Hand-over after the visit to the pet-products buyer

They want a small tracked robot with a pan and tilt ball head and two cameras, one looking ahead and one behind. Owners drive it from a phone, find the cat or dog, talk to it and play with it using a red light dot. They plan 50,000 a year.

What they need:
- No larger than 120 mm wide, 125 mm long and 110 mm high, so that it passes under furniture. At most 500 g.
- At least 0.25 m/s on hard floor until the battery is nearly empty, turning on the spot. It must cross the edge of a 3 mm rug.
- The head pans through at least 300 degrees at 60 degrees/s. The front camera tilts from level to at least 60 degrees up at 20 degrees/s.
- 1080p pictures both ways, also in a dark room. Sound both ways.
- The light dot must be laser class 1 to IEC 60825-1.
- Three hours on a charge at an average 5 W, from a 3.7 V lithium-ion supply. Full again within 8 hours from a 5 V USB-C charger.
- A microSD card (15 x 11 x 1 mm) that the owner can change.
- Homes with pet hair, rooms up to 40 °C, live video without a break.

Rough handling it must survive:
- 100 N down on the head, and 50 N down over one track.
- 20 N up or 10 N outward at the lower edge of a flank.
- 2 N m turning the head against its end of travel, 1 N m on the tilting camera.

The maker is a consumer-goods firm with its own toolroom, moulding, machining, sheet-metal and electronics assembly. It has regular suppliers for castings, rubber, textiles, circuit boards, motors and batteries.

The designer's answer:

**What the brief fixes**

Three hours at 5 W is 15 Wh. One 18650 cell of 2.6 Ah holds 9.6 Wh and fails. Two in parallel hold 19.2 Wh, or 3.8 hours. In their sleeve they measure 37.2 x 18.8 x 68 mm, the largest unit inside the body, so the layout starts with them.

The other hard limit is height. Battery, pan drive and head must share 110 mm.

**Where a 68 mm battery goes**

Laid lengthwise between the tracks, the pack covers the floor where the pan motor would stand. On top of the pack, that motor rises by 18.7 mm and takes a 100 mm robot to 118.7 mm. With the track motors in front of the pack and the pan motor behind it, the pinion stands more than 40 mm from the pan axis.

So the pack lies crosswise, with its ends in the empty middle of both track loops. A pocket in each track frame holds an end, with a foam pad behind it. The centre body stays 35.6 mm wide.

**Tracks and their motors**

An N20 gear motor is 27 mm long to its terminals. The centre body offers about 18 mm a side, and 24 mm even at the full permitted width. Each motor therefore lies crosswise with its gearbox inside a hollow sprocket and its tail in a round cover.

A corded belt would need a tensioner. A plain rubber belt, moulded 2% short, tensions itself on fixed centres: 3 MPa x 0.02 x 59 mm² is about 3.5 N a run. Two road wheels a side hold the lower run 0.8 mm clear of the battery pocket.

The sprocket moves 16 pitches of 5.385 mm a turn, so 280 rpm gives 0.40 m/s. At 3.0 V and an estimated running torque of 0.007 N m, about 0.28 m/s remains.

A skid turn with friction of 1 needs 4.3 N x 70 mm / 4 = 75 N mm. Over 70.4 mm between tracks that is 1.07 N, or 0.015 N m at the sprocket, and 0.022 N m with running drag. The motor is rated at 0.015 and stalls at 0.06 N m, so turns are short overloads. The sprocket's outer end runs in an outrigger plate, which spares the gearbox a cantilevered belt load.

**A ball that is not a whole ball**

A complete camera ball of 42.3 mm radius, standing clear of the bowl's floor at 39.4 mm, puts the dome's top near 127 mm. I keep only the sector that shows: a jaw in front, and behind it a drum of 12.3 mm radius about the tilt axis. The head's centre can then sit 55 mm above the floor. A pleated cloth under the jaw closes the foot of the slot as the camera looks up.

The ball hangs on two trunnions in a yoke. A geared stepper drives one directly; the other is hollow for wires. The ball weighs about 37 g; 20 mm off the axis that is 0.007 N m, against 0.02 N m available. The motor holds 0.03 N m unpowered.

**Panning with wires through the middle**

A motor on the pan axis would block the wires, so the same stepper stands behind it and drives a 38-tooth gear with a 20-tooth pinion. That gives 0.02 x 1.9 x 0.9 = 0.034 N m. Friction on the 16 mm thrust radius takes about 0.004 N m for a 130 g head.

The bowl's 20 mm hub is a greased journal with an 8 mm bore. A slip ring would allow endless turning, but 300 degrees is enough, so the wires simply twist. The video board sits in the ball; only six wires for power and commands cross the neck, and no camera lead does.

**Materials and tools**

At 50,000 a year the housings and frames are injection-moulded ABS, mostly with 1.6 to 2 mm walls and draft on the drawn faces. Sprockets, idlers, road wheels and pan gear are acetal, because they run on ABS, steel or nylon. The pan pinion is PA6. The laser window is tinted polycarbonate, the tracks are compression-moulded natural rubber, and the cloth is die-cut and pleated hot.

Fenders, track frames, outriggers and motor covers are each one moulding that serves both sides when turned round. Forty-two 2 mm thread-forming screws in three lengths join the robot.

**Bought units and wiring**

Motors, battery, cameras, laser, speaker, microphone, antenna, sockets and switch are bought. The laser is a 0.39 mW class 1 module. The charger gives 1.3 A: 5.2 Ah / 1.3 A is 4 hours, plus the final taper.

Battery, track motors, pan motor and neck plug into the top of the power board. The neck's wires are gripped under the pan gear and again in the bowl, so the twist stays between the grips. Tilt motor, speaker and rear camera connect through the ball's hollow trunnion.

**Assembly and service**

The camera ball is closed first, dropped into the yoke and joined to its motor. Speaker, rear camera and yoke go into the bowl in that order, and the dome closes it. The fenders are screwed to the deck, and the pan gear holds the head on it. Pan motor, track units and battery go into the tub, then the power board and the pan pinion. The upper group is plugged in and screwed on from below.

Three screws and the neck's plug free that group again. Two more screws, and the plugs of its motor and the battery, release a track unit and then the battery.

**Check against the brief**

- Size: met, 108 x 113 x 100 mm.
- Mass: met on the 420 g estimate; adding up pieces gives nearer 440 g. To be weighed.
- Speed: 0.28 m/s at 3.0 V by calculation, against 0.25, but on an estimated drag and without the motor bridge's voltage drop. To be measured on a nearly empty pack; if the drag exceeds about 0.01 N m, the motors need a faster ratio.
- Turning on the spot: met by calculation, 0.022 N m against about 0.049 N m at stall on 3.0 V.
- Rug edge: the skid clears it, 3.5 mm off the floor; the tracks' grip on the edge is to be tested. Deep pile will drag.
- Pan: met, 350 degrees at 70 degrees/s.
- Tilt: met, 70 degrees up at 30 degrees/s. Above about 64 degrees the slot's end begins to cover the lens ring.
- Pictures and sound: two 1080p cameras, a microphone and a speaker; met.
- Phone control: a 2.4 GHz antenna sits in the ball; its range indoors is to be tested.
- Darkness: partly missed. Whether two 0.3 W lamps each way light a room well enough is to be tested. Above 45 degrees of tilt the front lamps pass behind the dome and are switched off, as is the laser. The slot's upper end must rise by 60 - 45 = 15 degrees; whether the dome's crown stays strong enough and the ball still fills the slot has to be worked out.
- Laser class: not shown yet. The module's 0.39 mW is the whole class 1 limit at 650 nm, so the robot's own output must be measured, also with a single fault, and a weaker module fitted if it goes over. Card: met, an 11.4 x 1.3 mm slit under the ball's flap takes its 11 x 1 mm.
- Running time and charging: met by calculation, 3.8 hours and a little over 4 hours.
- Unbroken video at 40 °C: missed at full load. The main board's 1.85 W is estimated to raise it 61 K. It cuts frame rate and lamps at 76 °C and stops video at 79 °C; about 1 W can be sustained in that room. To be tested. The whole main board must come down to 0.8 W at full load, by a thriftier video processor, radio and lamp drivers, so 61 x 0.8 / 1.85 = 26 K and 66 °C. That may cost a new layout and dearer chips, and whether they keep up 1080p on so little has to be tested too.
- 100 N on the head: to be tested. The thrust ring's 141 mm² top sees 0.7 MPa.
- 50 N over a track: two 8 x 2 mm outrigger ledges take 25 N each at 2.7 mm, or 13 MPa. The fender's crown and the posts behind the outrigger carry the load too; to be tested.
- 20 N up, 10 N out: to be tested. The ledges do not resist lifting, so the fender's inner tabs and screws do.
- 2 N m on pan: 55 N at 36 mm bends the deck's stop to about 19 MPa. The 1.6 mm deck under it is to be tested.
- 1 N m on tilt: about 47 N on two yoke ribs at the upper stop; to be tested.
- Hair: to be tested. Covers protect the motors, but the track loops are not sealed.

Nothing senses a stair edge, and the robot could fall on a child below. Distance sensors looking down at nose and tail must stop the tracks in time; their places and the braking distance have to be worked out and tested.

Two more weaknesses stay open. Pan and tilt count steps from their stops and cannot notice a slip, so each axis needs a position sensor. The belts have no adjustment if the rubber relaxes; the pull left after ageing has to be measured, and if teeth then jump, the idler pins must become adjustable.

I have yet to put the edge sensors, the position sensors, the cooler board and the longer slot into the model below, and I won't release it without all four.

design.py (build123d, millimetres) builds the pieces and their assembly, and ends with product, the parts list, where each made piece names the folder of its shop programs. Its other words: bodies: what moves as one, the first standing still; joins: how the copies of a body hold; joints: a tree, each at 0 in the pose drawn; holds_by: the pair that keeps a setting, or hand, or load; stops: copies that meet at the end of a range; couples: gears, screws, belts and cables; rolls: how it runs on the floor; cables: drawn only; order: each copy with the way it comes from, and how far; show: about six seconds of the product at work; along: threaded on before the wire is fixed; slings: cloth or cord fast to two bodies; yearly: how many are made in a year; spec: the ratings, loads, sizes and flows of such a product; drives: what moves each axis; tools: tool points with their payload. Part 1 of 3:

FILE: design.py
"""Tracked pet camera robot: a pan and tilt ball head with two cameras on a body with two rubber tracks."""

import functools
import math

from build123d import *


# The robot faces -y; its left side is +x. Head pieces are built about the head's centre,
# pieces of a track unit about the axles' height, as they lie on the left side.
X, Y, Z = Vector(1, 0, 0), Vector(0, 1, 0), Vector(0, 0, 1)
SIDES = (1, -1)
FAR = 70  # reaches past any piece

# Mouldings and their screws
DRAFT, FINE_DRAFT = 1, 0.6  # degrees; the second on deep hidden faces
WALL = 1.6
SCREW, PILOT, CLEAR, BOSS = 2, 1.6, 2.3, 4.2  # thread-forming screws and their bosses
WELL, TOWER = 4.2, 6.4  # bore and outside of a sunk screw's tower
SHORT, MEDIUM, LONG = 5, 6, 8  # screw lengths
PCB, PCB_HOLE = 1, 2.2
GAP = 0.1  # at seams
SLIP, END_PLAY = 0.15, 0.3  # of a piece that is slid in and trapped, and along the pan axis
TIGHT = 0.08  # a socket is so much narrower than the flats of its stepper's shaft
LEAD_IN, ROOT_R = 0.3, 0.6  # chamfer at a bore's mouth, radius in a hollow's corner

# Head shell
HEAD_R, HEAD_Z, SHELL = 45, 55, 2
ROOM_R = HEAD_R - SHELL
SLOT_W, SLOT_LOW, SLOT_HIGH = 32.6, 10, 53.5  # width, and the elevations of its ends' centres
CHIN_R, CHIN_Z = 19.7, 6.5  # the dome's apron round the slot
CHIN_CORE = 13.2  # half width of the apron's hollow back
ARCH_R = 9.9  # the bowl's arch round the rear lens
SKIRT_Z, SKIRT_R = -18.7, 38.3
FLOOR_Z = -15.6  # top of the bowl's floor
LIP_H, LIP_FROM = 1.5, 22  # rebate between bowl and dome, at both sides
HEAD_SCREWS = [(sx * 27, sy * 21) for sx in SIDES for sy in SIDES]
YOKE_TOP = 12
TOWER_TOP = YOKE_TOP - WALL
SPEAKER_X, SPEAKER_Z = -31.6, -10
GRILLE_SLOTS, GRILLE_PITCH, GRILLE_SLOT, GRILLE_Z = 5, 2.5, (1.4, 3.8), -12.9  # in the right flank
CLIP_Y, CLIP_H, NECK_GRIP = 1.3, 1.7, 1.6  # both ends of the neck's twist are gripped; its bundle is 1.8 across
YOKE_SCREWS = [(s * 15.3, 20) for s in SIDES]

# Pan axis: a greased journal and thrust ring
PAN = 175  # degrees each way
HUB_D, HUB_BORE, HUB_Z, HUB_FLOOR, HUB_SCREW_R = 20, 8, -20.3, 1.4, 7.3
HUB_SCREWS = [(HUB_SCREW_R * math.cos(math.radians(a)), HUB_SCREW_R * math.sin(math.radians(a))) for a in (90, 210, 330)]
HUB_SPRUE_R, SPRUE_RELIEF = 8, 3  # the bowl is gated on the hub's end
STOP_R = (34.4, 37.8)
MODULE, GEAR_TEETH, PINION_TEETH, BACKLASH = 0.8, 38, 20, 0.15
PINION_Y = MODULE * (GEAR_TEETH + PINION_TEETH) / 2
GEAR_Z, GEAR_W, GEAR_WEB = 32.7, 2.6, 25
PINION_HUB, PINION_HUB_Z, SPIGOT = 7.6, 24.5, 4
PAN_MOTOR_Z = 21.2
GUARD_R, GUARD_Z, GUARD_T, GUARD_BORE = 17.5, 30.2, 1.1, HUB_BORE  # the neck's plug (JST SH, 6 ways, 7 x 2.8) passes hub, gear and guard
GUARD_SCREW, GUARD_LEGS, GUARD_GRIP = (-2.6, -19.7), [(s * 13.8, 7.5) for s in SIDES], (5, 10)

# Tilt axis and yoke: two greased trunnions
TILT_DOWN, TILT_UP = 5, 70
TRUNNION_D, TRUNNION_BORE, TRUNNION_X, COLLAR_D, COLLAR = 11, 8, 22, 14, 0.4
CHEEK_X, CHEEK_T, CHEEK_R = 19.6, 1.8, 37
BRIDGE_Y, BRIDGE_Z, BRIDGE_T = (12, 26), -12.4, 1.4
TRAY_Y, TRAY_T, SILL_Z = (-25.6, -2.2), 1.2, -12.9
WIRE_ARCH = (-1.2, 4, 12, -9)  # from y, the end of the clip's roof, to y, and its top behind that
TILT_MOTOR_X = -24

# Camera ball: a sector, as the body leaves no room for more; a pleated cloth under its jaw closes the slot as it looks up
BALL_R, BALL_WALL = 42.3, 2
BALL_HALF, BALL_BOTTOM, BALL_SIDE, BACK_LEAN = 19, -12.3, 1.8, 12.5
JAW_Y, JAW_Z, JAW_RAMP = -24.5, -9.2, 3
BELLOWS_Y, BELLOWS_HALF, BELLOWS_CORNER, CLOTH, LAYERS = (-36.2, -26.8), 18.8, 3.3, 0.2, 8  # opens to 65; the slot needs 52
VENT, VENTS, VENT_PITCH, VENT_Z = (1.6, 13), (6, 2), (3, 15), 19.5  # in the ball's back
BALL_LIP = 1.2
LENS_RING, WINDOW_D, WINDOW_SEAT, WINDOW_T, WINDOW_Y = 14, 11.5, 11.7, 1, -41.9
LASER_Z, LASER_OPENING, LASER_CAP, LASER_CAP_R = 15.6, 10.5, 8.2, 42.5
PANE_D, PANE_T = 4.2, 1.2  # the beam passes two concentric faces, which neither bend nor spread it
LAMP_X, LAMP_Z, LAMP_D, LAMP_TAPER = 10.3, 15.3, 8.6, 2.5
DOT_X, DOT_Z, DOT_D, DOT_Y = 11.5, 7.2, 3, -40
DOT_NECK, DOT_FLANGE = 3.4, 5.2
KEY_W, KEY_Z = 1.4, 1.2  # the rib that clocks a reflector or the laser's window, and the fork under it
MIC_X, MIC_HOLE, MIC_Y = -12.6, 1.3, -38.2
FLAP_W, FLAP_Y, FLAP_T = 22.6, (-25.4, -9.5), 1
RESET_AT, RESET_HOLE, RESET_Z = (8.4, -17.8), 4.6, 34.55  # the ring on the flap
TETHER_AT, TETHER_D = (-7.5, -12.6), 1.8
MAIN_Y, MAIN_HALF, MAIN_R, MAIN_BOTTOM, MAIN_TOP = -15.4, 16.4, 36.5, -9.8, 35.4
CARD_AT, CARD_MOUTH = (-1.3, MAIN_Y - PCB - 0.85), 34.8  # a push-push socket: the card's end stands 1.6 above its mouth
CARD_SOCKET, CARD_OFFSET, CARD_WAY = (13.85, 15.95, 1.68), 0.425, (11.2, 14.2, 1.1)  # Hirose DM3AT; its way lies off its middle
CARD_SLIT, NAIL_HOLE, CHUTE_Z = (11.4, 1.3), 7, 35.6  # for a microSD card, 15 x 11 x 1
PROCESSOR_AT, SINK, SINK_FINS = (0, 12), (14, 14, 10), 6
LID_SCREWS = [(12.6, 24), (-12.6, -6.2)]  # x, z
MAIN_SCREWS = [(-x, z) for x, z in LID_SCREWS]

# Camera modules (M8 x 0.5 lens in its holder), lamps and small units
BARREL_D, BARREL_L, CAMERA_SIZE, CAMERA_T, CAMERA_SCREW = 9.8, 8, (22, 13), 3, 8.5
SEAL_BORE, SEAL_D, SEAL_FREE, SEAL_GAP = 7, 10, 1.8, 1.2  # foam, squeezed by a third
LENS_BORE = 10.3
LENS_STACK = WINDOW_T + SEAL_GAP + BARREL_L  # window's face to the camera's flange
FRONT_CAMERA_Y = WINDOW_Y + LENS_STACK
FRONT_LAMP_Y = FRONT_CAMERA_Y - PCB
LED_W, LED_T, LED_DOME = 3.45, 0.7, 2.8  # 3535 package
LASER_D, LASER_L, LASER_IN = 6, 10.5, 4.3
MIC_D, MIC_L = 4.6, 2.2
ANTENNA, ANTENNA_AT = (22, 9, 0.2), (-6.8, 19)

# Rear face
REAR_Z, REAR_BEZEL, REAR_WINDOW_Y = -3.7, 13.8, 43.7
REAR_LAMP_X, REAR_LAMP_Z, REAR_LAMP_D, REAR_LAMP_BORE = 13.8, -7.2, 7.6, 5.6
REAR_REFLECTOR_Y = 41
REAR_CAMERA_Y = REAR_WINDOW_Y - LENS_STACK
CARRIER_Y = REAR_CAMERA_Y + PCB
CARRIER_SIZE, CARRIER_T, REAR_BOARD, REAR_FLANGE = (43, 16), 2, (37.4, -9.9, 8.3), (6.2, 1)

# Tracks: teeth inside, cross lugs outside; they have no cords, so the pitch lies in the middle of the band
AXLE_Y, AXLE_Z, TRACK_X, TRACK_W = 35, 17, 35.2, 29
RUN_TEETH, WHEEL_TEETH, TOOTH_H, TOOTH_W = 13, 16, 1.2, (2.5, 1.7)
BELT_TEETH = 2 * RUN_TEETH + WHEEL_TEETH
FREE = 0.98  # a track is moulded, and drawn, 2% short: stretched on, each run pulls with 3.5 N
BELT_R, EDGE_R, TREAD_R, TREAD_W = 12.7, 13.8, 15, 23.6
LUGS, LUG_BASE, LUG_TOP = 33, (22.4, 4.6), (15.4, 3.6)
GUIDE_X, GUIDE_W, WHEEL_BAND, WHEEL_X, RIM_R = 37.2, 2.2, 6.7, (20.9, 46.1), 9.9
WEB_X, WHEEL_HUB, PIN_D, PIN_L, IDLER_BEARING = 37.2, 6, 3, 28, 11

# Track frame, outrigger and motor cover
FRAME_X, FRAME_T, FRAME_R = 18, 1.8, 13.4
MOTOR_X, NEST_WALL, MOTOR_SEAT = 33.5, 1.3, 1.5
POCKET_X, POCKET_END, POCKET_WALL, POCKET_PLAY = 34.7, 1.2, 1, 0.6
PIN_X, PIN_BOSS_X = 20.7, 27
OUTRIGGER_X, OUTRIGGER_R, OUTRIGGER_END = 46.4, 10.2, 49.4
POST_Y, POST_Z = 9, 5.3  # of four posts, the lower two are the road wheels' axles
LEDGE, LEDGE_Y, LEDGE_X, GROOVE = (8, 2), 22, 51.15, 0.95  # two ledges carry the fender's side wall, in grooves of this depth
FRAME_SCREWS = [(-19.3, 8.6), (AXLE_Y, 5.5)]  # y, and how far below the axles; the pegs as far above
COVER_D, COVER_X, COVER_WALL, COVER_SCREW = 23.6, 4, 1.3, 8.2
COVER_WELL, COVER_FLOOR = 3.8, 1.4  # depth of a screw's well, and its floor

# Fender: its section as x and radius about the lip's height
NOSE_Y, LIP_Z = 33, 15.8
CROWN = [(17.9, 16.5), (20.2, 18.9), (27, 22.2), (35.5, 23.7), (43.5, 22.4), (48.5, 20.2), (52, 17), (53.8, 11.5)]
CROWN_INSIDE = [(19.6, 16), (21.3, 17.4), (27.5, 20.4), (35.5, 21.9), (43.2, 20.6), (47.7, 18.7), (50.7, 16.3)]
SIDE_X, PANEL_X, SIDE_INSIDE, PANEL_TOP, PANEL_BOTTOM = 53.8, 52.5, 50.3, 30, 4.9
HUB_DISC, HUB_DISH = 14.6, 21.6
RELIEF_Z, RELIEF_HALF, RELIEF_H = (12, 20.8), (17.5, 8.8), 1.4
SCOOP_GAP, SCOOP_X, SCOOP_WALL = 0.6, 21, 1.4
SCOOP_Z, SCOOP_FLOOR = 35.9, 1  # the floor of the head's scoop closes the track's well
FENDER_SCREW, TAB_ROOT, TAB_T = (13.8, 16.3), 5, (3.2, 2.2)

# Tub and deck
BODY_HALF, TUB_Z, TUB_FRONT, TUB_REAR = 17.8, 4.5, -21.3, 44
REAR_WALL = 1.2  # thin, so that a USB plug goes fully home
SKID = (4.6, 30, 1)
DECK_Z, BAR_Y, BAR_Z, WING_X = 34.4, -40.7, 28.4, 19.8
DECK_UNDER = DECK_Z - WALL
COLLAR_R, DECK_HALF = (39.1, 40.3), WING_X - 0.9
SHELF_Y, APRON_Y, APRON_T, TONGUE_W = -26.5, -31.8, 1.2, 7.6  # close the front of the electronics' bay
TURRET_Z, TURRET_WALL, BLISTER_R, THRUST_RING = 37.2, 1.3, 10.6, (15, 17)
BOARD_Z, BOARD_HALF, BOARD_Y = 27, 15.8, (-25.6, 42.5)
LEAD_NOTCHES = [(10.2, 36), (-13.2, 37)]  # inner corners of the ways for the battery's and the pan motor's leads
BOARD_TOP = BOARD_Z + PCB
BOARD_SCREW, NOSE_SCREW = (-6.8, -21.5), (0, -28)
DECK_SCREWS, TOWER_CAP = [(s * 12.9, 22.4) for s in SIDES], 2.4
USB_X, USB_MOUTH = -7.2, 43.8
USB_SHELL, USB_INSIDE, USB_TONGUE, USB_OPENING = (8.94, 3.16, 7.35), (8.34, 2.56, 6.2), (6.69, 0.7), (9.4, 3.6)  # USB Type-C receptacle
USB_Z = BOARD_Z - USB_SHELL[1] / 2
SWITCH_AT, CAP_SIZE, CAP_Z, CAP_OUT = (3.9, 38.8), (4.3, 4.7), 24.2, 0.8
CAP_FLANGE = (9, 5.5, 1)

# Battery at its largest: two 18650 cells (18.4 x 65) side by side in a sleeve
PACK_W, PACK_T, PACK_L = 37.2, 18.8, 68
PAD, PAD_R, PAD_T = (30, 12), 3, 1

# N20 gear motor
N20_W, N20_H, N20_GEARS, N20_CAN = 12, 10, 9, 15
N20_SHAFT, N20_FLAT, N20_SHAFT_L, N20_BOSS, N20_APART = 3, 2.5, 10, 4, 9

# Geared stepper with a 20 mm can; the sizes of can and ears are assumed
CAN_D, CAN_H, CAN_OFFSET = 20, 15, 6
EAR_PITCH, EAR_W, EAR_T = 26.4, 5, 0.8
STEP_BOSS, STEP_SHAFT, STEP_SHAFT_L, STEP_FLATS, STEP_FLATS_L = 7, 5, 10, 3, 8

# Loudspeaker and slide switch
SPEAKER_D, SPEAKER_H, SPEAKER_RIM, SPEAKER_BACK, SPEAKER_FLOOR, SPEAKER_CUP = 20, 4, 1.6, 2.5, 14.6, 10
SWITCH_BODY, SWITCH_LEVER, SWITCH_TRAVEL = (8.6, 4.5, 4.4), (2, 2, 1.5), 2
SWITCH_PINS, SWITCH_LEGS = (-2, 0, 2), (-4.1, 4.1)
CAP_Y = SWITCH_AT[1] + SWITCH_BODY[1] / 2 + 0.25

# Sockets and leads, as x and y on their boards
MOTOR_PLUG, NECK_PLUG, BATTERY_PLUG, PAN_PLUG = (12.4, -22), (4.5, -22.3), (10.2, 29.2), (-11.2, 29)  # on top of the power board
MAIN_PLUGS = {"neck": (0, 23.4), "head": (-11.8, 12.6), "front lamps": (11.2, 14.2), "front camera": (-6.3, 1.6), "rear camera": (6.3, 1.6), "antenna": (9.4, 30)}  # all on its back
RIBBON_NOTCH, LAMP_NOTCH = (7, 1.5), (2.2, 3, 5.8)  # width and depth; depth, width and height
REAR_PLUGS = {"head": (-14.9, -0.6), "tilt": (14.9, 2.2), "speaker": (14.9, -5.2)}  # on the rear lamp board
FRONT_LAMP_PLUG, LASER_PADS, MIC_PADS = (9.8, 11.6), (-6, 19), (-14.2, 3)
PLUG_OUT, PLUG_HIGH, PLUG_UP = 2.6, 1.5, 4.3  # mouth and wires' height of a lying socket, height of a standing one
RIBBON_OUT, RIBBON_HIGH = 4.4, 1


def slope(degrees):
    return math.tan(math.radians(degrees))


def rod(at, way, d, length, draft=0):
    """A post or a hole, d across at `at`, that narrows along `way` by the draft (widens, if negative)."""
    plane = Plane(at, z_dir=way)
    return Solid.make_cone(d / 2, d / 2 - length * slope(draft), length, plane) if draft else Solid.make_cylinder(d / 2, length, plane)


def lead_in(at, way, d):
    """The chamfer at the mouth of a bore."""
    return rod(at, way, d + 2 * LEAD_IN, 2 * LEAD_IN, 45)


def pilot(at, way, depth):
    """The cored hole of a thread-forming screw."""
    return rod(at, way, PILOT + 0.05, depth, FINE_DRAFT).fuse(lead_in(at, way, PILOT - 0.1))


def rounded_floor(hollow, way):
    """A hollow with the corners of its floor, which lies toward `way`, rounded."""
    return hollow.solid().fillet(ROOT_R, hollow.faces().sort_by(Axis((0, 0, 0), way))[-1].edges())


def slab(x0=-FAR, x1=FAR, y0=-FAR, y1=FAR, z0=-FAR, z1=FAR):
    (x0, x1), (y0, y1), (z0, z1) = sorted((x0, x1)), sorted((y0, y1)), sorted((z0, z1))
    return Solid.make_box(x1 - x0, y1 - y0, z1 - z0, Plane((x0, y0, z0)))


def globe(r, at=(0, 0, 0), pole=Z, seam=X):
    return Solid.make_sphere(r, Plane(at, x_dir=seam, z_dir=pole), angle1=-90, angle2=90)


def prism(corners, along):
    return Solid.extrude(Face(Wire.make_polygon(corners)), along)


def turned(profile, axis, degrees=360):
    """A solid of revolution from corners (radius, place along the axis), about X, Y or Z."""
    out = Y if axis == X else X
    face = Face(Wire.make_polygon([out * r + axis * h for r, h in profile]))
    return Solid.revolve(face, degrees, Axis((0, 0, 0), axis))


def sector(radii, z0, z1, toward, degrees):
    return turned([(radii[0], z0), (radii[1], z0), (radii[1], z1), (radii[0], z1)], Z, degrees).rotate(Axis.Z, toward - degrees / 2)


def tilted(shape, degrees):
    """The shape as it stands when the camera looks up by so many degrees."""
    return shape.rotate(Axis.X, -degrees)


# ---------------------------------------------------------------- head shell

def slot_cutter():
    """The camera slot, with its edge bevelled at 45 degrees to the slot's own axis."""
    half = SLOT_W / 2
    apex = math.sqrt(HEAD_R**2 - half**2) - half
    reach = HEAD_R + 3 - apex
    fan = lambda both: Face(Wire.make_polygon([(-6 * both, -apex - 6, 0), (6, -apex - 6, 0), (reach, -apex - reach, 0), (-reach * both, -apex - reach, 0)]))
    low = Solid.revolve(fan(False), 180, Axis.Y)
    middle = Solid.revolve(fan(True), SLOT_HIGH - SLOT_LOW, Axis((0, 0, 0), -X))
    return tilted(low, SLOT_LOW).fuse(tilted(middle, SLOT_LOW), tilted(low.mirror(Plane.XY), SLOT_HIGH))


def chin(gap=0):
    return rod((0, 0, CHIN_Z), -Y, 2 * (CHIN_R + gap), FAR)


def arch(gap=0):
    return rod((0, 0, REAR_Z), Y, 2 * (ARCH_R + gap), FAR)


def rim_lip(gap=0):
    """The inner half of the wall above the seam, on both sides of the head."""
    ring = turned([(ROOM_R - 5 * gap, -gap), (ROOM_R + SHELL / 2 - 0.05 + gap / 2, -gap), (ROOM_R + SHELL / 2 - 0.1 + gap / 2, LIP_H + gap), (ROOM_R + 0.03 - 5 * gap, LIP_H + gap)], Z)
    return ring - slab(x0=gap - LIP_FROM, x1=LIP_FROM - gap)


def chin_relief():
    """Behind the apron's two flanks the wall runs straight, so that the core draws."""
    return rod((0, 0, 0), -Z, 2 * ROOM_R, HEAD_R / 2, -FINE_DRAFT) - slab(x0=-CHIN_CORE, x1=CHIN_CORE)


def make_dome():
    with BuildPart() as dome:
        add(globe(HEAD_R))
        add(slab(z1=0) - chin(), mode=Mode.SUBTRACT)
        add(globe(ROOM_R), mode=Mode.SUBTRACT)
        add(chin_relief(), mode=Mode.SUBTRACT)
        add([slot_cutter(), arch(GAP)], mode=Mode.SUBTRACT)
        add(rim_lip(GAP), mode=Mode.SUBTRACT)
        within = globe(ROOM_R + SHELL / 2)
        for x, y in HEAD_SCREWS:
            add(rod((x, y, YOKE_TOP), Z, BOSS, 20, -FINE_DRAFT) & within)
            add(pilot((x, y, YOKE_TOP), Z, 13), mode=Mode.SUBTRACT)
        # a wall beside the ball on each side stands over the yoke's cheek, and its foot of T section caps the trunnion
        with BuildPart(mode=Mode.PRIVATE) as cap:
            x = CHEEK_X + CHEEK_T / 2 + 0.1
            with BuildSketch(Plane.XY.offset(ROOM_R)):
                with Locations((x, 0)):
                    Rectangle(2, TRUNNION_D - 2.4)
                    Rectangle(2.8, 2, align=(Align.MIN, Align.CENTER))
            extrude(amount=-(ROOM_R - TRUNNION_D / 2 + 1), taper=FINE_DRAFT)
            add(rod((0, 0, 0), X, TRUNNION_D + 0.3, FAR), mode=Mode.SUBTRACT)
            with BuildSketch(Plane.XY.offset(YOKE_TOP + GAP)):
                with Locations((x, 0)):
                    Rectangle(1.2, ROOM_R, align=(Align.CENTER, Align.MAX))
            extrude(amount=ROOM_R - YOKE_TOP, taper=-FINE_DRAFT)
        add([cap.part & within, cap.part.mirror(Plane.YZ) & within])
    return dome.part


def bowl_room():
    """The hollow of the bowl, open upward."""
    hollow = globe(ROOM_R) & slab(z0=FLOOR_Z, z1=0)
    hub_floor = (0, 0, HUB_Z + HUB_FLOOR)
    return hollow.fuse(rod((0, 0, 0), Z, 2 * ROOM_R, 20, -DRAFT), rod(hub_floor, Z, HUB_D - 2 * WALL, 4, -DRAFT), lead_in(hub_floor, -Z, HUB_BORE))


def rear_openings():
    return [(0, REAR_Z, REAR_BEZEL)] + [(s * REAR_LAMP_X, REAR_LAMP_Z, REAR_LAMP_D) for s in SIDES]


def speaker_cup():
    return rod((SPEAKER_X, 0, SPEAKER_Z), -Z, SPEAKER_D - 2 * SPEAKER_RIM, SPEAKER_Z - FLOOR_Z, DRAFT)


def grille(gap=0):
    """Slots from the loudspeaker's cup to the outside."""
    with BuildPart(mode=Mode.PRIVATE) as slots:
        with BuildSketch(Plane.YZ.offset(SPEAKER_X)):
            with Locations((0, GRILLE_Z)):
                with GridLocations(GRILLE_PITCH, 0, GRILLE_SLOTS, 1):
                    Rectangle(*[v - 0.2 + gap for v in GRILLE_SLOT])
        extrude(amount=-HEAD_R - SPEAKER_X, taper=-FINE_DRAFT)
    return slots.part


def make_bowl():
    under = FLOOR_Z - WALL
    with BuildPart() as bowl:
        add(globe(HEAD_R) & slab(z0=SKIRT_Z))
        add(slab(z0=0) - arch(), mode=Mode.SUBTRACT)
        add(rod((0, 0, SKIRT_Z), Z, 2 * SKIRT_R, under - SKIRT_Z, 2 * DRAFT), mode=Mode.SUBTRACT)
        add(turned([(0, under), (HUB_D / 2, under), (HUB_D / 2, HUB_Z + LEAD_IN), (HUB_D / 2 - LEAD_IN, HUB_Z), (0, HUB_Z)], Z))  # pan journal
        add(bowl_room(), mode=Mode.SUBTRACT)
        add(chin(GAP), mode=Mode.SUBTRACT)
        add(rim_lip())
        for x, z, d in rear_openings():
            add(rod((x, CARRIER_Y, z), Y, d + 0.25, 12, -FINE_DRAFT), mode=Mode.SUBTRACT)
        # hub: three bosses for the pan gear round the wires' way
        for x, y in HUB_SCREWS:
            add(rod((x, y, FLOOR_Z), -Z, BOSS - 0.2, FLOOR_Z - HUB_Z - 0.5, -DRAFT))
            add(pilot((x, y, HUB_Z), Z, 6), mode=Mode.SUBTRACT)
        add(rod((0, 0, HUB_Z), Z, HUB_BORE, 3), mode=Mode.SUBTRACT)
        # a clip grips the neck's wires and the yoke's cheek roofs it, so that the pan axis twists 30 mm of them
        with BuildSketch(Plane.XY.offset(FLOOR_Z)):
            with Locations((CHEEK_X + CHEEK_T / 2, CLIP_Y)):
                with GridLocations(0, NECK_GRIP + 1.2, 1, 2):
                    Rectangle(4, 1.2)
        extrude(amount=CLIP_H)
        # towers for the dome's screws
        for x, y in HEAD_SCREWS:
            add(rod((x, y, TOWER_TOP), -Z, TOWER, TOWER_TOP - FLOOR_Z + 0.5, -FINE_DRAFT))
            add(rod((x, y, TOWER_TOP - WALL), -Z, WELL, TOWER_TOP - under, -FINE_DRAFT), mode=Mode.SUBTRACT)
            add(rod((x, y, TOWER_TOP), -Z, CLEAR, 3), mode=Mode.SUBTRACT)
        for x, y in YOKE_SCREWS:
            add(rod((x, y, BRIDGE_Z), -Z, BOSS, BRIDGE_Z - FLOOR_Z + 0.5, -DRAFT))
            add(pilot((x, y, BRIDGE_Z), -Z, 6), mode=Mode.SUBTRACT)
        # the loudspeaker faces down into a cup, which opens through slots in the flank, clear of the track's dirt
        with BuildPart(mode=Mode.PRIVATE) as cup:
            add(rod((SPEAKER_X, 0, SPEAKER_Z), -Z, SPEAKER_D - 0.2, SPEAKER_Z - FLOOR_Z + 0.5, -FINE_DRAFT))
            with BuildSketch(Plane.XY.offset(SPEAKER_Z + 1)):  # two ribs and the web to the wall centre it
                with Locations((SPEAKER_X, 0)):
                    Rectangle(SPEAKER_D, GRILLE_SLOTS * GRILLE_PITCH + 1, align=(Align.MAX, Align.CENTER))
                    with GridLocations(0, SPEAKER_D + 0.6, 1, 2):
                        Rectangle(1.2, 1.8)
            extrude(amount=FLOOR_Z - SPEAKER_Z - 1.5, taper=-FINE_DRAFT)
            add(rod((SPEAKER_X, 0, SPEAKER_Z), Z, SPEAKER_D + 0.2, 2), mode=Mode.SUBTRACT)
            add(speaker_cup(), mode=Mode.SUBTRACT)
        add(cup.part & globe(ROOM_R + SHELL / 2))
        add(speaker_cup(), mode=Mode.SUBTRACT)
        add(grille(), mode=Mode.SUBTRACT)
        # stops of pan and tilt
        add(sector((STOP_R[0], SKIRT_R + 0.5), SKIRT_Z, under + 0.2, -90, 180 - PAN))
        with BuildPart(mode=Mode.PRIVATE) as stop:
            with BuildSketch(Plane.XY.offset(FLOOR_Z - 0.2)):
                with Locations((0, BELLOWS_Y[0] - 1.6)):
                    Rectangle(12, 1.5)
            extrude(amount=4, taper=FINE_DRAFT)
            add(tilted(ball_floor(0), -TILT_DOWN), mode=Mode.SUBTRACT)
        add(stop.part)
    return bowl.part


def cheek_face(z, out=0):
    return CHEEK_X + out + z * slope(FINE_DRAFT)


def make_yoke():
    outline = [(-ROOM_R, FLOOR_Z), (30, FLOOR_Z), (CARRIER_Y - 0.35, -9), (CARRIER_Y - 0.2, 5), (30, YOKE_TOP), (-ROOM_R, YOKE_TOP)]
    seat = (TRUNNION_D + 0.3) / 2
    with BuildPart() as yoke:
        add(prism([(cheek_face(z), y, z) for y, z in outline], X * CHEEK_T))
        add(slab(y1=0) - rod((0, 0, 0), X, 2 * CHEEK_R, FAR), mode=Mode.SUBTRACT)  # its front follows the shell
        with BuildSketch(Plane.XY.offset(YOKE_TOP)):  # ears on the bowl's towers
            for x, y in HEAD_SCREWS[:2]:
                with Locations((x, y)):
                    Circle(TOWER / 2)
                    Rectangle(x - CHEEK_X - 0.5, TOWER, align=(Align.MAX, Align.CENTER))
                    Circle(CLEAR / 2, mode=Mode.SUBTRACT)
        extrude(amount=-WALL)
        with BuildSketch(Plane.YZ):  # the trunnion's seat, open upward, and an arch for the wires
            Circle(seat)
            Polygon((-seat, 0), (seat, 0), (seat + 0.3, YOKE_TOP + 1), (-seat - 0.3, YOKE_TOP + 1), align=None)
            (y0, y1, y2, top), roof = WIRE_ARCH, FLOOR_Z + CLIP_H
            Polygon((y0, FLOOR_Z - 1), (y2, FLOOR_Z - 1), (y2 - 0.3, top), (y1 + 0.3, top), (y1, roof), (y0 + 0.1, roof), align=None)
        extrude(amount=FAR, mode=Mode.SUBTRACT)
        mirror(about=Plane.YZ)
        with BuildSketch(Plane.XY.offset(BRIDGE_Z)):  # the bridge is screwed to the bowl
            with Locations((0, sum(BRIDGE_Y) / 2)):
                Rectangle(2 * CHEEK_X + 1, BRIDGE_Y[1] - BRIDGE_Y[0] - 0.4)
            with Locations(*YOKE_SCREWS):
                Circle(CLEAR / 2, mode=Mode.SUBTRACT)
        extrude(amount=BRIDGE_T)
        (y0, y1), top = TRAY_Y, FLOOR_Z + TRAY_T
        with BuildSketch(Plane.YZ):  # a tray ties the cheeks; its sill runs close to the ball's drum, and walls the wires off from the slot
            Polygon((y0, FLOOR_Z), (y1, FLOOR_Z), (y1 - 0.05, SILL_Z), (y1 - TRAY_T, SILL_Z), (y1 - TRAY_T - 0.05, top), (y0, top), align=None)
        extrude(amount=CHEEK_X + 0.5, both=True)
        with BuildPart(mode=Mode.PRIVATE) as stop:  # the upper tilt stop: a rib on each cheek, under the ball's side walls
            with BuildSketch(Plane.XY.offset(BRIDGE_Z + BRIDGE_T)):
                with Locations(*[(s * (CHEEK_X - 0.8), BRIDGE_Y[1] - 1.6) for s in SIDES]):
                    Rectangle(3.2, 2.4)
            extrude(amount=18, taper=FINE_DRAFT)
            add(tilted(ball_back(0), TILT_UP), mode=Mode.SUBTRACT)
        add(stop.part)
        for s in SIDES:  # bosses of the tilt motor
            at = Vector(TILT_MOTOR_X, s * EAR_PITCH / 2, CAN_OFFSET)
            add(rod(at, X, BOSS, -TILT_MOTOR_X - CHEEK_X - 1, -DRAFT))
            add(pilot(at, X, 6), mode=Mode.SUBTRACT)
    return yoke.part


def make_rear_carrier():
    """Black bezels of the rear lens and lamps on one plate."""
    with BuildPart() as carrier:
        with BuildSketch(Plane.XZ.offset(-CARRIER_Y)):
            with Locations((0, REAR_Z)):
                SlotOverall(*CARRIER_SIZE)
        extrude(amount=-CARRIER_T)
        for x, z, d in rear_openings():
            add(rod((x, CARRIER_Y + 1, z), Y, d + 0.2, 12, FINE_DRAFT) & globe(HEAD_R))
        for s in SIDES:  # the camera's bosses bear on the bowl
            for x, z in ((CAMERA_SCREW, REAR_Z), (CAMERA_SCREW + 1.2, REAR_Z - 0.8), (CAMERA_SCREW, REAR_Z - 2.6)):
                add(rod((s * x, CARRIER_Y + 1, z), Y, BOSS, 9, DRAFT) & globe(ROOM_R - 0.03))
            add(pilot((s * CAMERA_SCREW, CARRIER_Y, REAR_Z), Y, 5.2), mode=Mode.SUBTRACT)
            add(rod((s * REAR_LAMP_X, CARRIER_Y, REAR_LAMP_Z), Y, REAR_LAMP_BORE, 12, DRAFT), mode=Mode.SUBTRACT)
            add(rod((s * REAR_LAMP_X, CARRIER_Y, REAR_LAMP_Z), Y, REAR_FLANGE[0] + SLIP, LED_T + REAR_FLANGE[1] + SLIP), mode=Mode.SUBTRACT)
        ledge = REAR_WINDOW_Y - WINDOW_T
        add(rod((0, ledge, REAR_Z), -Y, LENS_BORE, 10, -FINE_DRAFT), mode=Mode.SUBTRACT)
        add(rod((0, ledge, REAR_Z), Y, WINDOW_SEAT, 4), mode=Mode.SUBTRACT)
    return carrier.part


# ---------------------------------------------------------------- camera ball

def ball_floor(inset):
    """All that lies above the front half's bottom, which steps up to the jaw."""
    lean, y = slope(FINE_DRAFT), JAW_Y + 0.4 * inset
    corners = [(0, BALL_BOTTOM), (y + JAW_RAMP, BALL_BOTTOM - (y + JAW_RAMP) * lean), (y, JAW_Z), (-FAR, JAW_Z + (FAR + y) * lean), (-FAR, FAR), (0, FAR)]
    return prism([(-FAR, y, z + inset) for y, z in corners], X * 2 * FAR)


def ball_back(inset):
    """All that lies in front of the ball's back: a drum about the tilt axis, and a plane that leans on it."""
    r = -BALL_BOTTOM - inset
    low, middle, high = (Vector(-FAR, r, 0).rotate(Axis.X, a) for a in (-90, -45, BACK_LEAN))
    top = Vector(-FAR, r, FAR).rotate(Axis.X, BACK_LEAN)
    rest = Wire.make_polygon([high, top, (-FAR, -FAR, top.Z), (-FAR, -FAR, -r), low], close=False)
    return Solid.extrude(Face(Wire([Edge.make_three_point_arc(low, middle, high), *rest.edges()])), X * 2 * FAR)


def ball_bounds(inset, way):
    """Between the ball's flat sides, drafted away from the seam toward `way` in y, and within its floor or its back."""
    half, run = BALL_HALF - inset, FAR * slope(FINE_DRAFT)
    sides = prism([(-half, 0, -FAR), (half, 0, -FAR), (half - run, way * FAR, -FAR), (run - half, way * FAR, -FAR)], Z * 2 * FAR)
    return sides & (ball_back(inset) if way > 0 else ball_floor(inset))


def ball_solid(way, hollow=False):
    """The front (-1) or rear (1) half of the ball, or its hollow."""
    return globe(BALL_R - BALL_WALL * hollow, pole=X, seam=-Z) & ball_bounds(BALL_SIDE * hollow, way)


def ball_lip(gap=0):
    """The inner half of the wall, in front of the seam, but for the trunnions."""
    def outline(inset, r):
        return rod((0, 0, 0), -Y, 2 * r, BALL_LIP + gap) & slab(inset - BALL_HALF, BALL_HALF - inset, z0=BALL_BOTTOM + inset)
    lip = outline(BALL_SIDE / 2 - gap / 2, BALL_R - BALL_WALL / 2 + gap / 2) - outline(BALL_SIDE + 5 * gap, BALL_R - BALL_WALL - 5 * gap)
    return lip - slab(z0=gap - COLLAR_D / 2, z1=COLLAR_D / 2 - gap)


def trunnion():
    """The left one, with its thrust collar."""
    wall, collar = BALL_HALF - BALL_SIDE, BALL_HALF + COLLAR
    return turned([(0, wall), (COLLAR_D / 2, wall), (COLLAR_D / 2, collar), (TRUNNION_D / 2, collar), (TRUNNION_D / 2, TRUNNION_X), (0, TRUNNION_X)], X)


def driven_side(inset=0):
    """All beyond the drafted inner face of the right trunnion."""
    return Pos(BALL_SIDE - BALL_HALF, 0, 0) * Rot(0, 0, DRAFT) * slab(x1=-inset)


def trunnion_bore():
    """The wires' way."""
    return rod((BALL_HALF - 4, 0, 0), X, TRUNNION_BORE, 10)


def flats_socket(depth):
    """The socket of a stepper's shaft, tight on its flats: the mouth, with a lead-in, at z = 0, and the hollow above it."""
    half = (STEP_FLATS - TIGHT) / 2
    section = [(half + LEAD_IN, 0), (half, 2 * LEAD_IN), (half, depth)]
    flats = prism([(-FAR, y, z) for y, z in section] + [(-FAR, -y, z) for y, z in section[::-1]], X * 2 * FAR)
    return flats & rod((0, 0, 0), Z, STEP_SHAFT + SLIP, depth).fuse(lead_in((0, 0, 0), Z, STEP_SHAFT + SLIP))


def tilt_socket():
    return facing((-TRUNNION_X, 0, 0), X, Y) * flats_socket(7)


def upright(size, at, radius, z0=25):
    """A rounded bar that stands over the top of the ball."""
    face = Face.make_rect(*size, Plane((*at, z0)))
    return Solid.extrude(face.fillet_2d(radius, face.vertices()), Z * 30)


def flap_outline(gap=0):
    return upright((FLAP_W + 2 * gap, FLAP_Y[1] - FLAP_Y[0] + 2 * gap), (0, sum(FLAP_Y) / 2), 2.5 + gap)


def card_ways(gap=0):
    """The card's slit, a hole in its middle for the nail that pushes it, and one for the reset button's pusher."""
    slit = upright([v + 2 * gap for v in CARD_SLIT], CARD_AT, 0.3)
    return [slit, rod((*CARD_AT, 25), Z, NAIL_HOLE + 2 * gap, 30), rod((*RESET_AT, 25), Z, RESET_HOLE + 2 * gap, 30)]


def chute():
    """Carries the card's slit down to 0.8 above the socket's mouth."""
    x, half, back = CARD_AT[0], CARD_SLIT[0] / 2 + 1.2, CARD_AT[1] + CARD_SLIT[1] / 2 + 1.4
    return slab(x - half, x + half, y1=back, z0=CHUTE_Z)


def lamp_cone(at, way, less=0):
    return rod(at, way, LAMP_D - less, 10, LAMP_TAPER)


def laser_cone(at, way, less=0):
    return rod(at, way, LASER_OPENING + 0.2 - less, 12, DRAFT)


def on_lamp_board(x, z):
    """A place on the front lamp board: z points ahead, and the lens lies toward -y."""
    return facing((x, FRONT_LAMP_Y, z), -Y, X) * Rot(0, 0, -math.degrees(math.atan2(x, z)))


def fork(d):
    """The foot of a piece d across: the lamp board traps it under a rib of the ball."""
    half = (KEY_W + SLIP) / 2
    return slab(-half - 1, half + 1, 0.7 - d / 2, -1.5 - d / 2, 0, 2 * KEY_Z) - slab(-half, half, z0=KEY_Z)


def key_rib(d):
    with BuildPart(mode=Mode.PRIVATE) as rib:
        with BuildSketch(Plane.XY.offset(KEY_Z + SLIP)):
            with Locations((0, 0.5 - d / 2)):
                Rectangle(KEY_W, 5, align=(Align.CENTER, Align.MAX))
        extrude(amount=10, taper=-FINE_DRAFT)
    return rib.part


def make_ball_front():
    within = globe(BALL_R - BALL_WALL / 2, pole=X, seam=-Z)
    ledge = WINDOW_Y + WINDOW_T
    with BuildPart() as front:
        add(ball_solid(-1))
        add(ball_solid(-1, hollow=True), mode=Mode.SUBTRACT)
        add(ball_lip(GAP), mode=Mode.SUBTRACT)
        add([trunnion() & slab(y1=0), trunnion().mirror(Plane.YZ) & driven_side()])  # half of the hollow trunnion, and the driven one whole
        add([trunnion_bore(), tilt_socket()], mode=Mode.SUBTRACT)
        # light baffle, microphone socket, seats, key ribs and bosses
        add(rod((0, FRONT_LAMP_Y, 0), -Y, LENS_BORE + 2.6, 10, -DRAFT) & within)
        add(rod((MIC_X, MIC_Y + MIC_L, 0), -Y, MIC_D + 2, 7, -DRAFT) & within)
        add(on_lamp_board(0, LASER_Z) * key_rib(LASER_OPENING) & within)
        add(chute() & within)
        for s in SIDES:
            add(on_lamp_board(s * LAMP_X, LAMP_Z) * key_rib(LAMP_D) & within)
            add(rod((s * DOT_X, DOT_Y + DOT_NECK - SLIP, DOT_Z), -Y, DOT_FLANGE, 4, -DRAFT) & within)
            add(rod((s * CAMERA_SCREW, FRONT_LAMP_Y, 0), -Y, BOSS, 10, -DRAFT) & within)
        for x, z in LID_SCREWS + MAIN_SCREWS:
            add(rod((x, MAIN_Y - PCB, z), -Y, BOSS - 0.2, 25, -FINE_DRAFT) & within)
            add(pilot((x, MAIN_Y - PCB, z), -Y, 9), mode=Mode.SUBTRACT)
        for s in SIDES:
            add(pilot((s * CAMERA_SCREW, FRONT_LAMP_Y, 0), -Y, 6), mode=Mode.SUBTRACT)
        # lens
        add(rod((0, ledge, 0), Y, LENS_BORE, 10, -FINE_DRAFT), mode=Mode.SUBTRACT)
        add(rod((0, ledge, 0), -Y, WINDOW_SEAT, 3), mode=Mode.SUBTRACT)
        groove = LENS_RING / 2
        add(turned([(groove - 0.1, ledge - 0.5), (groove + 0.1, ledge - 0.5), (groove + 0.6, ledge - 1.5), (groove - 0.6, ledge - 1.5)], Y), mode=Mode.SUBTRACT)
        # laser, lamps, dots and microphone
        add(laser_cone((0, FRONT_LAMP_Y, LASER_Z), -Y), mode=Mode.SUBTRACT)
        for s in SIDES:
            add(lamp_cone((s * LAMP_X, FRONT_LAMP_Y, LAMP_Z), -Y), mode=Mode.SUBTRACT)
            add(rod((s * DOT_X, FRONT_LAMP_Y, DOT_Z), -Y, DOT_D + SLIP, 12), mode=Mode.SUBTRACT)
        add(rod((MIC_X, MIC_Y, 0), Y, MIC_D, MIC_L + 0.1), mode=Mode.SUBTRACT)
        add(rod((MIC_X, MIC_Y, 0), -Y, MIC_HOLE, 6), mode=Mode.SUBTRACT)
        # the flap's recess
        add(flap_outline(0.2) - globe(BALL_R - FLAP_T, pole=X, seam=-Z), mode=Mode.SUBTRACT)
        add(card_ways(), mode=Mode.SUBTRACT)
        with BuildSketch(Plane.XY.offset(CHUTE_Z + 1.2)):
            with Locations(CARD_AT):
                RectangleRounded(*CARD_SLIT, 0.3)
        extrude(amount=1.5, taper=-20, mode=Mode.SUBTRACT)
        add(rod((*TETHER_AT, 30), Z, TETHER_D + 0.1, 20), mode=Mode.SUBTRACT)
    return front.part


def make_ball_rear():
    with BuildPart() as rear:
        add(ball_solid(1))
        add(ball_solid(1, hollow=True), mode=Mode.SUBTRACT)
        add(ball_lip())
        add(trunnion() & slab(y0=0))
        add([trunnion_bore(), rod((1 + BALL_SIDE - BALL_HALF, 0, 0), -X, COLLAR_D + SLIP, 5)], mode=Mode.SUBTRACT)
        for x, z in LID_SCREWS:
            add(rod((x, MAIN_Y, z), Y, TOWER, 30, -FINE_DRAFT) & ball_back(BALL_SIDE / 2))
            add(rod((x, MAIN_Y + WALL, z), Y, WELL, 30, -FINE_DRAFT), mode=Mode.SUBTRACT)
            add(rod((x, MAIN_Y, z), Y, CLEAR, 3), mode=Mode.SUBTRACT)
        with BuildSketch(Plane.XZ):  # vents behind the heat sink
            with Locations((0, VENT_Z)):
                with GridLocations(*VENT_PITCH, *VENTS):
                    SlotOverall(VENT[1], VENT[0], rotation=90)
        extrude(amount=BALL_BOTTOM, mode=Mode.SUBTRACT)
    return rear.part


def pleat():
    """From one layer of the folded cloth to the next."""
    jaw = JAW_Z + (JAW_Y - sum(BELLOWS_Y) / 2) * slope(FINE_DRAFT)
    return (jaw - FLOOR_Z - CLOTH) / (LAYERS - 1)


def make_bellows():
    """Its first layer, at z = 0, is glued to the bowl's floor, its last under the ball's jaw."""
    (front, back), pitch = BELLOWS_Y, pleat()
    with BuildPart() as bellows:
        with BuildSketch(Plane.YZ):
            for k in range(LAYERS - 1):
                with Locations((back if k % 2 else front, (k + 0.5) * pitch + CLOTH / 2)):
                    Circle((pitch + CLOTH) / 2)
                    Circle((pitch - CLOTH) / 2, mode=Mode.SUBTRACT)
            with Locations((front, 0)):
                Rectangle(back - front, FAR, align=(Align.MIN, Align.CENTER), mode=Mode.SUBTRACT)
            with Locations(*[(front, k * pitch) for k in range(LAYERS)]):
                Rectangle(back - front, CLOTH, align=(Align.MIN, Align.MIN))
        extrude(amount=BELLOWS_HALF, both=True)
        for s in SIDES:  # the front corners clear the bowl
            x = BELLOWS_HALF - BELLOWS_CORNER
            add(prism([(s * x, front - 2, -1), (s * x, front, -1), (s * (x + 5), front + 5, -1), (s * (x + 5), front - 2, -1)], Z * 10), mode=Mode.SUBTRACT)
    return bellows.part


def make_card_flap():
    shell = lambda r: globe(r, pole=X, seam=-Z)
    skin = shell(BALL_R - 0.3)
    x, y = TETHER_AT
    inside = math.sqrt((BALL_R - BALL_WALL) ** 2 - (math.hypot(x, y) + TETHER_D) ** 2)
    with BuildPart() as flap:
        add(flap_outline() & shell(BALL_R))
        add(shell(BALL_R - FLAP_T), mode=Mode.SUBTRACT)
        # a plug, slotted for the card's end, with a chamfered bead that grips under the nail's hole
        with BuildPart(mode=Mode.PRIVATE) as plug:
            add((rod((*CARD_AT, 25), Z, NAIL_HOLE + 0.6, 30) & shell(BALL_R - BALL_WALL + 0.25)) - shell(BALL_R - BALL_WALL - 0.6))
            chamfer(plug.faces().filter_by(GeomType.SPHERE).sort_by(Axis.Z)[0].edges(), 0.45)
            add((rod((*CARD_AT, 25), Z, NAIL_HOLE - GAP, 30) & shell(BALL_R - FLAP_T / 2)) - shell(BALL_R - BALL_WALL))
            add(slab(y0=CARD_AT[1] - CARD_SLIT[1] / 2 - GAP, y1=CARD_AT[1] + CARD_SLIT[1] / 2 + GAP), mode=Mode.SUBTRACT)
        add(plug.part)
        add(rod((RESET_AT[0], MAIN_Y - PCB - 0.9, RESET_Z + SLIP), Z, 1.4, 5, -DRAFT) & shell(BALL_R - FLAP_T / 2))  # the reset button's pusher
        with Locations((x, y, inside)):  # the tether's barb
            add(turned([(0, 3), (TETHER_D / 2, 3), (TETHER_D / 2, -0.1), (1.3, -0.1), (1.3, -0.5), (0.6, -2), (0, -2)], Z))
        with BuildPart(mode=Mode.PRIVATE) as dimples:  # two finger hollows, and the reset button's ring on its tongue
            with BuildSketch(Plane.XY.offset(25)):
                with Locations((0.8, -22.2)):
                    Ellipse(4.5, 1.7)
                with Locations((-2.4, -17.8)):
                    Ellipse(4, 1.5)
                with Locations(RESET_AT):
                    with Locations((-1.2, -3.5)):
                        Rectangle(0.8, 4.4)
                    with Locations((0.7, -3.5)):
                        Rectangle(0.4, 4.4)
                    Circle(1.9)
                    Circle(1.2, mode=Mode.SUBTRACT)
                with Locations((-9.7, -18.5)):
                    Circle(0.5)
            extrude(amount=20)
        add(dimples.part - skin, mode=Mode.SUBTRACT)
    return flap.part


def make_laser_window():
    """About its axis z, standing on the lamp board; the ball's centre lies toward -y."""
    centre = (0, -LASER_Z, FRONT_LAMP_Y)
    with BuildPart() as window:
        add(laser_cone((0, 0, 0), Z, SLIP) & globe(BALL_R - 1.4, centre, X, -Z))
        add(fork(LASER_OPENING))
        with BuildPart(mode=Mode.PRIVATE) as cap:
            add(rod((0, 0, 1), Z, LASER_CAP + 0.3, 12, 2 * DRAFT) & globe(LASER_CAP_R, centre, X, -Z))
            fillet(cap.faces().filter_by(GeomType.SPHERE)[0].edges(), 0.8)
        add(cap.part)
        add(rod((0, 0, LASER_IN), -Z, LASER_D + SLIP, LASER_IN, -FINE_DRAFT), mode=Mode.SUBTRACT)
        add(rod((0, 0, LASER_IN), Z, PANE_D, 5, DRAFT) & globe(LASER_CAP_R - PANE_T, centre, X, -Z), mode=Mode.SUBTRACT)
    return window.part


def make_front_reflector():
    """About its axis z, standing on the lamp board; its mouth follows the ball, whose centre lies toward -y."""
    centre = (0, -math.hypot(LAMP_X, LAMP_Z), FRONT_LAMP_Y)
    with BuildPart() as reflector:
        add(lamp_cone((0, 0, 0), Z, SLIP) & globe(BALL_R - 0.1, centre, X, -Z))
        add(fork(LAMP_D))
        add(turned([(0, 0), (2.6, 0), (2.95, 2), (3.03, 9), (0, 9)], Z), mode=Mode.SUBTRACT)
    return reflector.part


def make_rear_reflector():
    """About its axis z, standing on the lamp's package; its flange is trapped in the carrier."""
    length, (flange, high) = REAR_REFLECTOR_Y - CARRIER_Y - LED_T, REAR_FLANGE
    side = lambda z: ((REAR_LAMP_BORE - SLIP) / 2 - (LED_T + z) * slope(DRAFT), z)
    with BuildPart() as reflector:
        add(turned([(1.5, 0), (flange / 2, 0), (flange / 2, high), side(high), side(length), (1.7, length)], Z))
    return reflector.part


def make_light_pipe():
    """Its tip at z = 0, pointing up; its cup stands on the lamp board round the LED or sensor, and is trapped there."""
    foot = DOT_Y - FRONT_LAMP_Y
    with BuildPart() as pipe:
        add(rod((0, 0, 0), -Z, DOT_D, DOT_NECK))
        fillet(pipe.edges().group_by(Axis.Z)[-1], 0.7)
        add(rod((0, 0, -DOT_NECK), -Z, DOT_FLANGE, -foot - DOT_NECK, FINE_DRAFT))
        add(rod((0, 0, foot), Z, DOT_D, 1.5, DRAFT), mode=Mode.SUBTRACT)
    return pipe.part


def make_lens_window():
    with BuildPart() as window:
        with BuildSketch():
            Circle(WINDOW_D / 2)
        extrude(amount=WINDOW_T)
    return window.part


# ---------------------------------------------------------------- pan gears

def gear_outline(teeth, first):
    """An involute spur gear of 20 degrees, with a tooth at the angle `first`."""
    pitch = MODULE * teeth / 2
    base, root, tip = pitch * math.cos(math.radians(20)), pitch - 1.25 * MODULE, pitch + MODULE
    involute = lambda r: math.tan(math.acos(base / r)) - math.acos(base / r)
    half = lambda r: (math.pi * MODULE - BACKLASH) / (4 * pitch) + involute(pitch) - involute(max(r, base))
    at = lambda r, a: Vector(r * math.cos(a), r * math.sin(a))
    edges = []
    for k in range(teeth):
        a = math.radians(first) + k * math.tau / teeth
        rise, fall = ([at(r, a + s * half(r)) for r in (root, pitch, tip)] for s in (-1, 1))
        edges += [Edge.make_three_point_arc(*rise), Edge.make_line(rise[-1], fall[-1]), Edge.make_three_point_arc(*fall[::-1])]
        edges.append(Edge.make_line(fall[0], at(root, a + math.tau / teeth - half(root))))
    return Face(Wire(edges))

def make_pan_gear():
    """The underside of its teeth at z = 0."""
    seat, top = HEAD_Z + HUB_Z - GEAR_Z, TURRET_Z - WALL - END_PLAY - GEAR_Z
    with BuildPart() as gear:
        extrude(gear_outline(GEAR_TEETH, 90), GEAR_W, dir=Z)
        add(rod((0, 0, 0), Z, GEAR_WEB, seat - HUB_FLOOR), mode=Mode.SUBTRACT)
        add(rod((0, 0, seat), Z, GEAR_WEB, GEAR_W), mode=Mode.SUBTRACT)
        add(turned([(HUB_D / 2 + GAP, seat), (HUB_D / 2 + 1.4, seat), (HUB_D / 2 + 1.4, top), (HUB_D / 2 + GAP, top)], Z))  # centres it, and holds the head down
        Cylinder(HUB_BORE / 2, 10, mode=Mode.SUBTRACT)
        add(lead_in((0, 0, seat - HUB_FLOOR), Z, HUB_BORE), mode=Mode.SUBTRACT)
        with Locations(*HUB_SCREWS):
            Cylinder(CLEAR / 2, 10, mode=Mode.SUBTRACT)
        with PolarLocations(HUB_SPRUE_R, len(HUB_SCREWS), -90):  # room for the stub of the hub's sprue, however the gear is put on
            Cylinder(SPRUE_RELIEF / 2, 10, mode=Mode.SUBTRACT)
    return gear.part


def make_pan_pinion():
    """The underside of its teeth at z = 0. It is pressed onto the shaft's flats, and its spigot runs in the deck."""
    foot, floor = PINION_HUB_Z - GEAR_Z, PAN_MOTOR_Z + STEP_SHAFT_L - GEAR_Z
    with BuildPart() as pinion:
        extrude(gear_outline(PINION_TEETH, -90 + 180 / PINION_TEETH), GEAR_W, dir=Z)
        add(rod((0, 0, 0), -Z, PINION_HUB, -foot, DRAFT))
        add(rod((0, 0, GEAR_W), Z, SPIGOT, TURRET_Z - GEAR_Z - GEAR_W - 0.2))
        add(Pos(0, 0, foot) * flats_socket(floor - foot), mode=Mode.SUBTRACT)
        Cylinder(1, 20, mode=Mode.SUBTRACT)
    return pinion.part


def make_gear_guard():
    """Its underside at z = 0. It keeps the neck's wires from the pan gear and its screws, and grips them where their twist ends."""
    rim, legs = DECK_UNDER - GUARD_Z, GUARD_Z - BOARD_TOP - GAP
    collar = HEAD_Z + HUB_Z - HUB_FLOOR - END_PLAY - GUARD_Z
    with BuildPart() as guard:
        with BuildSketch():
            Circle(GUARD_R)
        extrude(amount=rim)
        add(rod((0, 0, GUARD_T), Z, 2 * (GUARD_R - GUARD_T), rim), mode=Mode.SUBTRACT)
        add(rod((0, 0, 0), Z, GUARD_BORE + 2 * GUARD_T, collar))
        with BuildSketch():  # the screw's ear
            with Locations(GUARD_SCREW):
                with Locations((0, 1.2)):
                    RectangleRounded(BOSS + 0.4, BOSS + 2.8, 2)
                Circle(CLEAR / 2, mode=Mode.SUBTRACT)
        extrude(amount=GUARD_T)
        Cylinder(GUARD_BORE / 2, 10, mode=Mode.SUBTRACT)
        add(lead_in((0, 0, 0), Z, GUARD_BORE + 0.2), mode=Mode.SUBTRACT)
        add(rod((0, PINION_Y, -1), Z, MODULE * (PINION_TEETH + 2) + 1, 5), mode=Mode.SUBTRACT)
        with BuildSketch():  # the grip, which the power board closes, and two legs
            with Locations((sum(GUARD_GRIP) / 2, 0)):
                with GridLocations(0, NECK_GRIP + GUARD_T, 1, 2):
                    Rectangle(GUARD_GRIP[1] - GUARD_GRIP[0], GUARD_T)
            with Locations(*GUARD_LEGS):
                Circle(0.8)
        extrude(amount=-legs)
    return guard.part


# ---------------------------------------------------------------- track units

def oval(r, x0, x1, size=1):
    """The outline round both axles at radius r, from x0 to x1."""
    y, r = AXLE_Y * size, r * size
    ends = [Edge.make_three_point_arc((x0, s * y, -s * r), (x0, s * (y + r), 0), (x0, s * y, s * r)) for s in SIDES]
    runs = [Edge.make_line((x0, s * y, s * r), (x0, -s * y, s * r)) for s in SIDES]
    return Solid.extrude(Face(Wire([ends[0], runs[0], ends[1], runs[1]])), X * (x1 - x0))


def on_belt(pitches):
    """A place on the free belt, counted from the middle of its lower run: the origin on the line of the axles, -z outward."""
    laps, pitches = divmod(pitches + RUN_TEETH / 2, BELT_TEETH / 2)
    run = min(pitches, RUN_TEETH)
    return Rot(180 * laps, 0, 0) * Pos(0, FREE * AXLE_Y * (2 * run / RUN_TEETH - 1), 0) * Rot((pitches - run) * 360 / WHEEL_TEETH, 0, 0)


def tooth(x0, x1, play=0):
    """A tooth of the belt under the axle, or with play the gap that takes it."""
    root, tip = (w / 2 + play for w in TOOTH_W)
    out = root + 0.4 * (root - tip) / TOOTH_H
    top = TOOTH_H + play / 2 - BELT_R
    return prism([(x0, -out, -BELT_R - 0.4), (x0, out, -BELT_R - 0.4), (x0, tip, top), (x0, -tip, top)], X * (x1 - x0))


def make_track():
    half, groove, guide = TRACK_W / 2, GUIDE_X - TRACK_X, GUIDE_W / 2 + 0.3
    with BuildPart(mode=Mode.PRIVATE) as lug:
        with BuildSketch(Plane.XY.offset(0.4 - FREE * TREAD_R)):
            Rectangle(*LUG_BASE)
        with BuildSketch(Plane.XY.offset(-AXLE_Z)):
            Rectangle(*LUG_TOP)
        loft(ruled=True)
    with BuildPart() as track:
        add([oval(EDGE_R, -half, half, FREE), oval(TREAD_R, -TREAD_W / 2, TREAD_W / 2, FREE)])
        add([on_belt((k + 0.5) * BELT_TEETH / LUGS) * lug.part for k in range(LUGS)])
        add(slab(z1=-AXLE_Z), mode=Mode.SUBTRACT)
        add(oval(BELT_R, -FAR, FAR, FREE), mode=Mode.SUBTRACT)
        # two rows of teeth leave a groove for the road wheels and the guide flanges
        add([on_belt(k + 0.5) * Pos(0, 0, (1 - FREE) * BELT_R) * tooth(groove + s * guide, s * half) for k in range(BELT_TEETH) for s in SIDES])
    return track.part


@functools.cache
def wheel_rim():
    """What sprocket and idler share, about the x axis: toothed drum, guide flange and web."""
    x0, x1 = WHEEL_X
    root, tip, band = BELT_R - TOOTH_H - 0.1, BELT_R - 0.02, GUIDE_W / 2 + WHEEL_BAND
    web = (WEB_X, WEB_X + WALL)
    with BuildPart() as rim:
        add(rod((GUIDE_X - band, 0, 0), X, 2 * tip, 2 * band))
        gaps = [tooth(GUIDE_X + s * GUIDE_W / 2, GUIDE_X + s * (band + 1), 0.15) for s in SIDES]
        add([gap.rotate(Axis.X, k * 360 / WHEEL_TEETH) for k in range(WHEEL_TEETH) for gap in gaps], mode=Mode.SUBTRACT)
        add(rod((GUIDE_X - band, 0, 0), -X, 2 * root, GUIDE_X - band - x0, DRAFT))
        add(rod((GUIDE_X + band, 0, 0), X, 2 * root, x1 - GUIDE_X - band, 10 * DRAFT))
        add(rounded_floor(rod((x0, 0, 0), X, 2 * RIM_R, web[0] - x0, DRAFT), X), mode=Mode.SUBTRACT)
        add(rounded_floor(rod((x1, 0, 0), -X, 2 * RIM_R, x1 - web[1], DRAFT), -X), mode=Mode.SUBTRACT)
    return rim.part


def make_sprocket():  # slides onto the motor's D shaft, between the frame and the outrigger
    start, end = MOTOR_X + MOTOR_SEAT + 0.2, MOTOR_X + N20_SHAFT_L
    with BuildPart() as sprocket:
        add(wheel_rim())
        add(rod((WHEEL_X[1], 0, 0), -X, WHEEL_HUB + 0.6, WHEEL_X[1] - WEB_X - 1, -DRAFT))
        add(rod((WHEEL_X[1], 0, 0), X, WHEEL_HUB - 0.2, 3))  # runs in the outrigger
        chamfer(sprocket.edges().group_by(Axis.X)[-1], 0.3)
        add(rod((start, 0, 0), X, WHEEL_HUB - 0.8, WEB_X - start + 0.5))  # between the motor's screws
        add(rod((start, 0, 0), X, N20_SHAFT + SLIP, end - start - 0.4) & slab(z1=N20_FLAT - (N20_SHAFT - SLIP) / 2), mode=Mode.SUBTRACT)
        add(lead_in((start, 0, 0), X, N20_SHAFT), mode=Mode.SUBTRACT)
        add(rod((end - 0.4, 0, 0), X, N20_SHAFT + 0.3, 8, -DRAFT), mode=Mode.SUBTRACT)
    return sprocket.part


def make_idler():
    start = PIN_BOSS_X + 0.2
    with BuildPart() as idler:
        add(wheel_rim())
        add(rod((start, 0, 0), X, WHEEL_HUB, WEB_X - start + 1, -DRAFT))
        add(rod((WHEEL_X[1] + 0.1, 0, 0), -X, WHEEL_HUB, WHEEL_X[1] - WEB_X - 1, -DRAFT))
        add(rod((0, 0, 0), X, PIN_D + 0.2, FAR), mode=Mode.SUBTRACT)
        for s in SIDES:  # beyond the running length the bore opens out
            add(rod((WEB_X + s * IDLER_BEARING / 2, 0, 0), X * s, PIN_D + 0.2, 8, -2 * DRAFT), mode=Mode.SUBTRACT)
            add(rod((WEB_X - 1, 0, s * FRAME_SCREWS[1][1]), X, WELL, WALL + 2), mode=Mode.SUBTRACT)  # the way to the frame's screw
    return idler.part


def make_road_wheel():  # carries the track's lower run 0.8 clear of the battery's pocket
    start, end = GUIDE_X - GUIDE_W / 2, OUTRIGGER_X - 0.2
    with BuildPart() as wheel:
        add(rod((start, 0, 0), X, 2 * (BELT_R - 0.02 - POST_Z), GUIDE_W))
        chamfer(wheel.edges().filter_by(GeomType.CIRCLE), LEAD_IN)
        add(rod((end, 0, 0), -X, BOSS + 3, end - GUIDE_X, -DRAFT))
        add(rod((OUTRIGGER_X, 0, 0), -X, BOSS + 0.25, 12, -FINE_DRAFT), mode=Mode.SUBTRACT)
        add(lead_in((start, 0, 0), X, BOSS + 0.45), mode=Mode.SUBTRACT)
    return wheel.part


def posts():
    return [(sy * POST_Y, sz * POST_Z) for sy in SIDES for sz in SIDES]


def frame_holes():
    return [(y, s * z) for y, z in FRAME_SCREWS for s in SIDES]
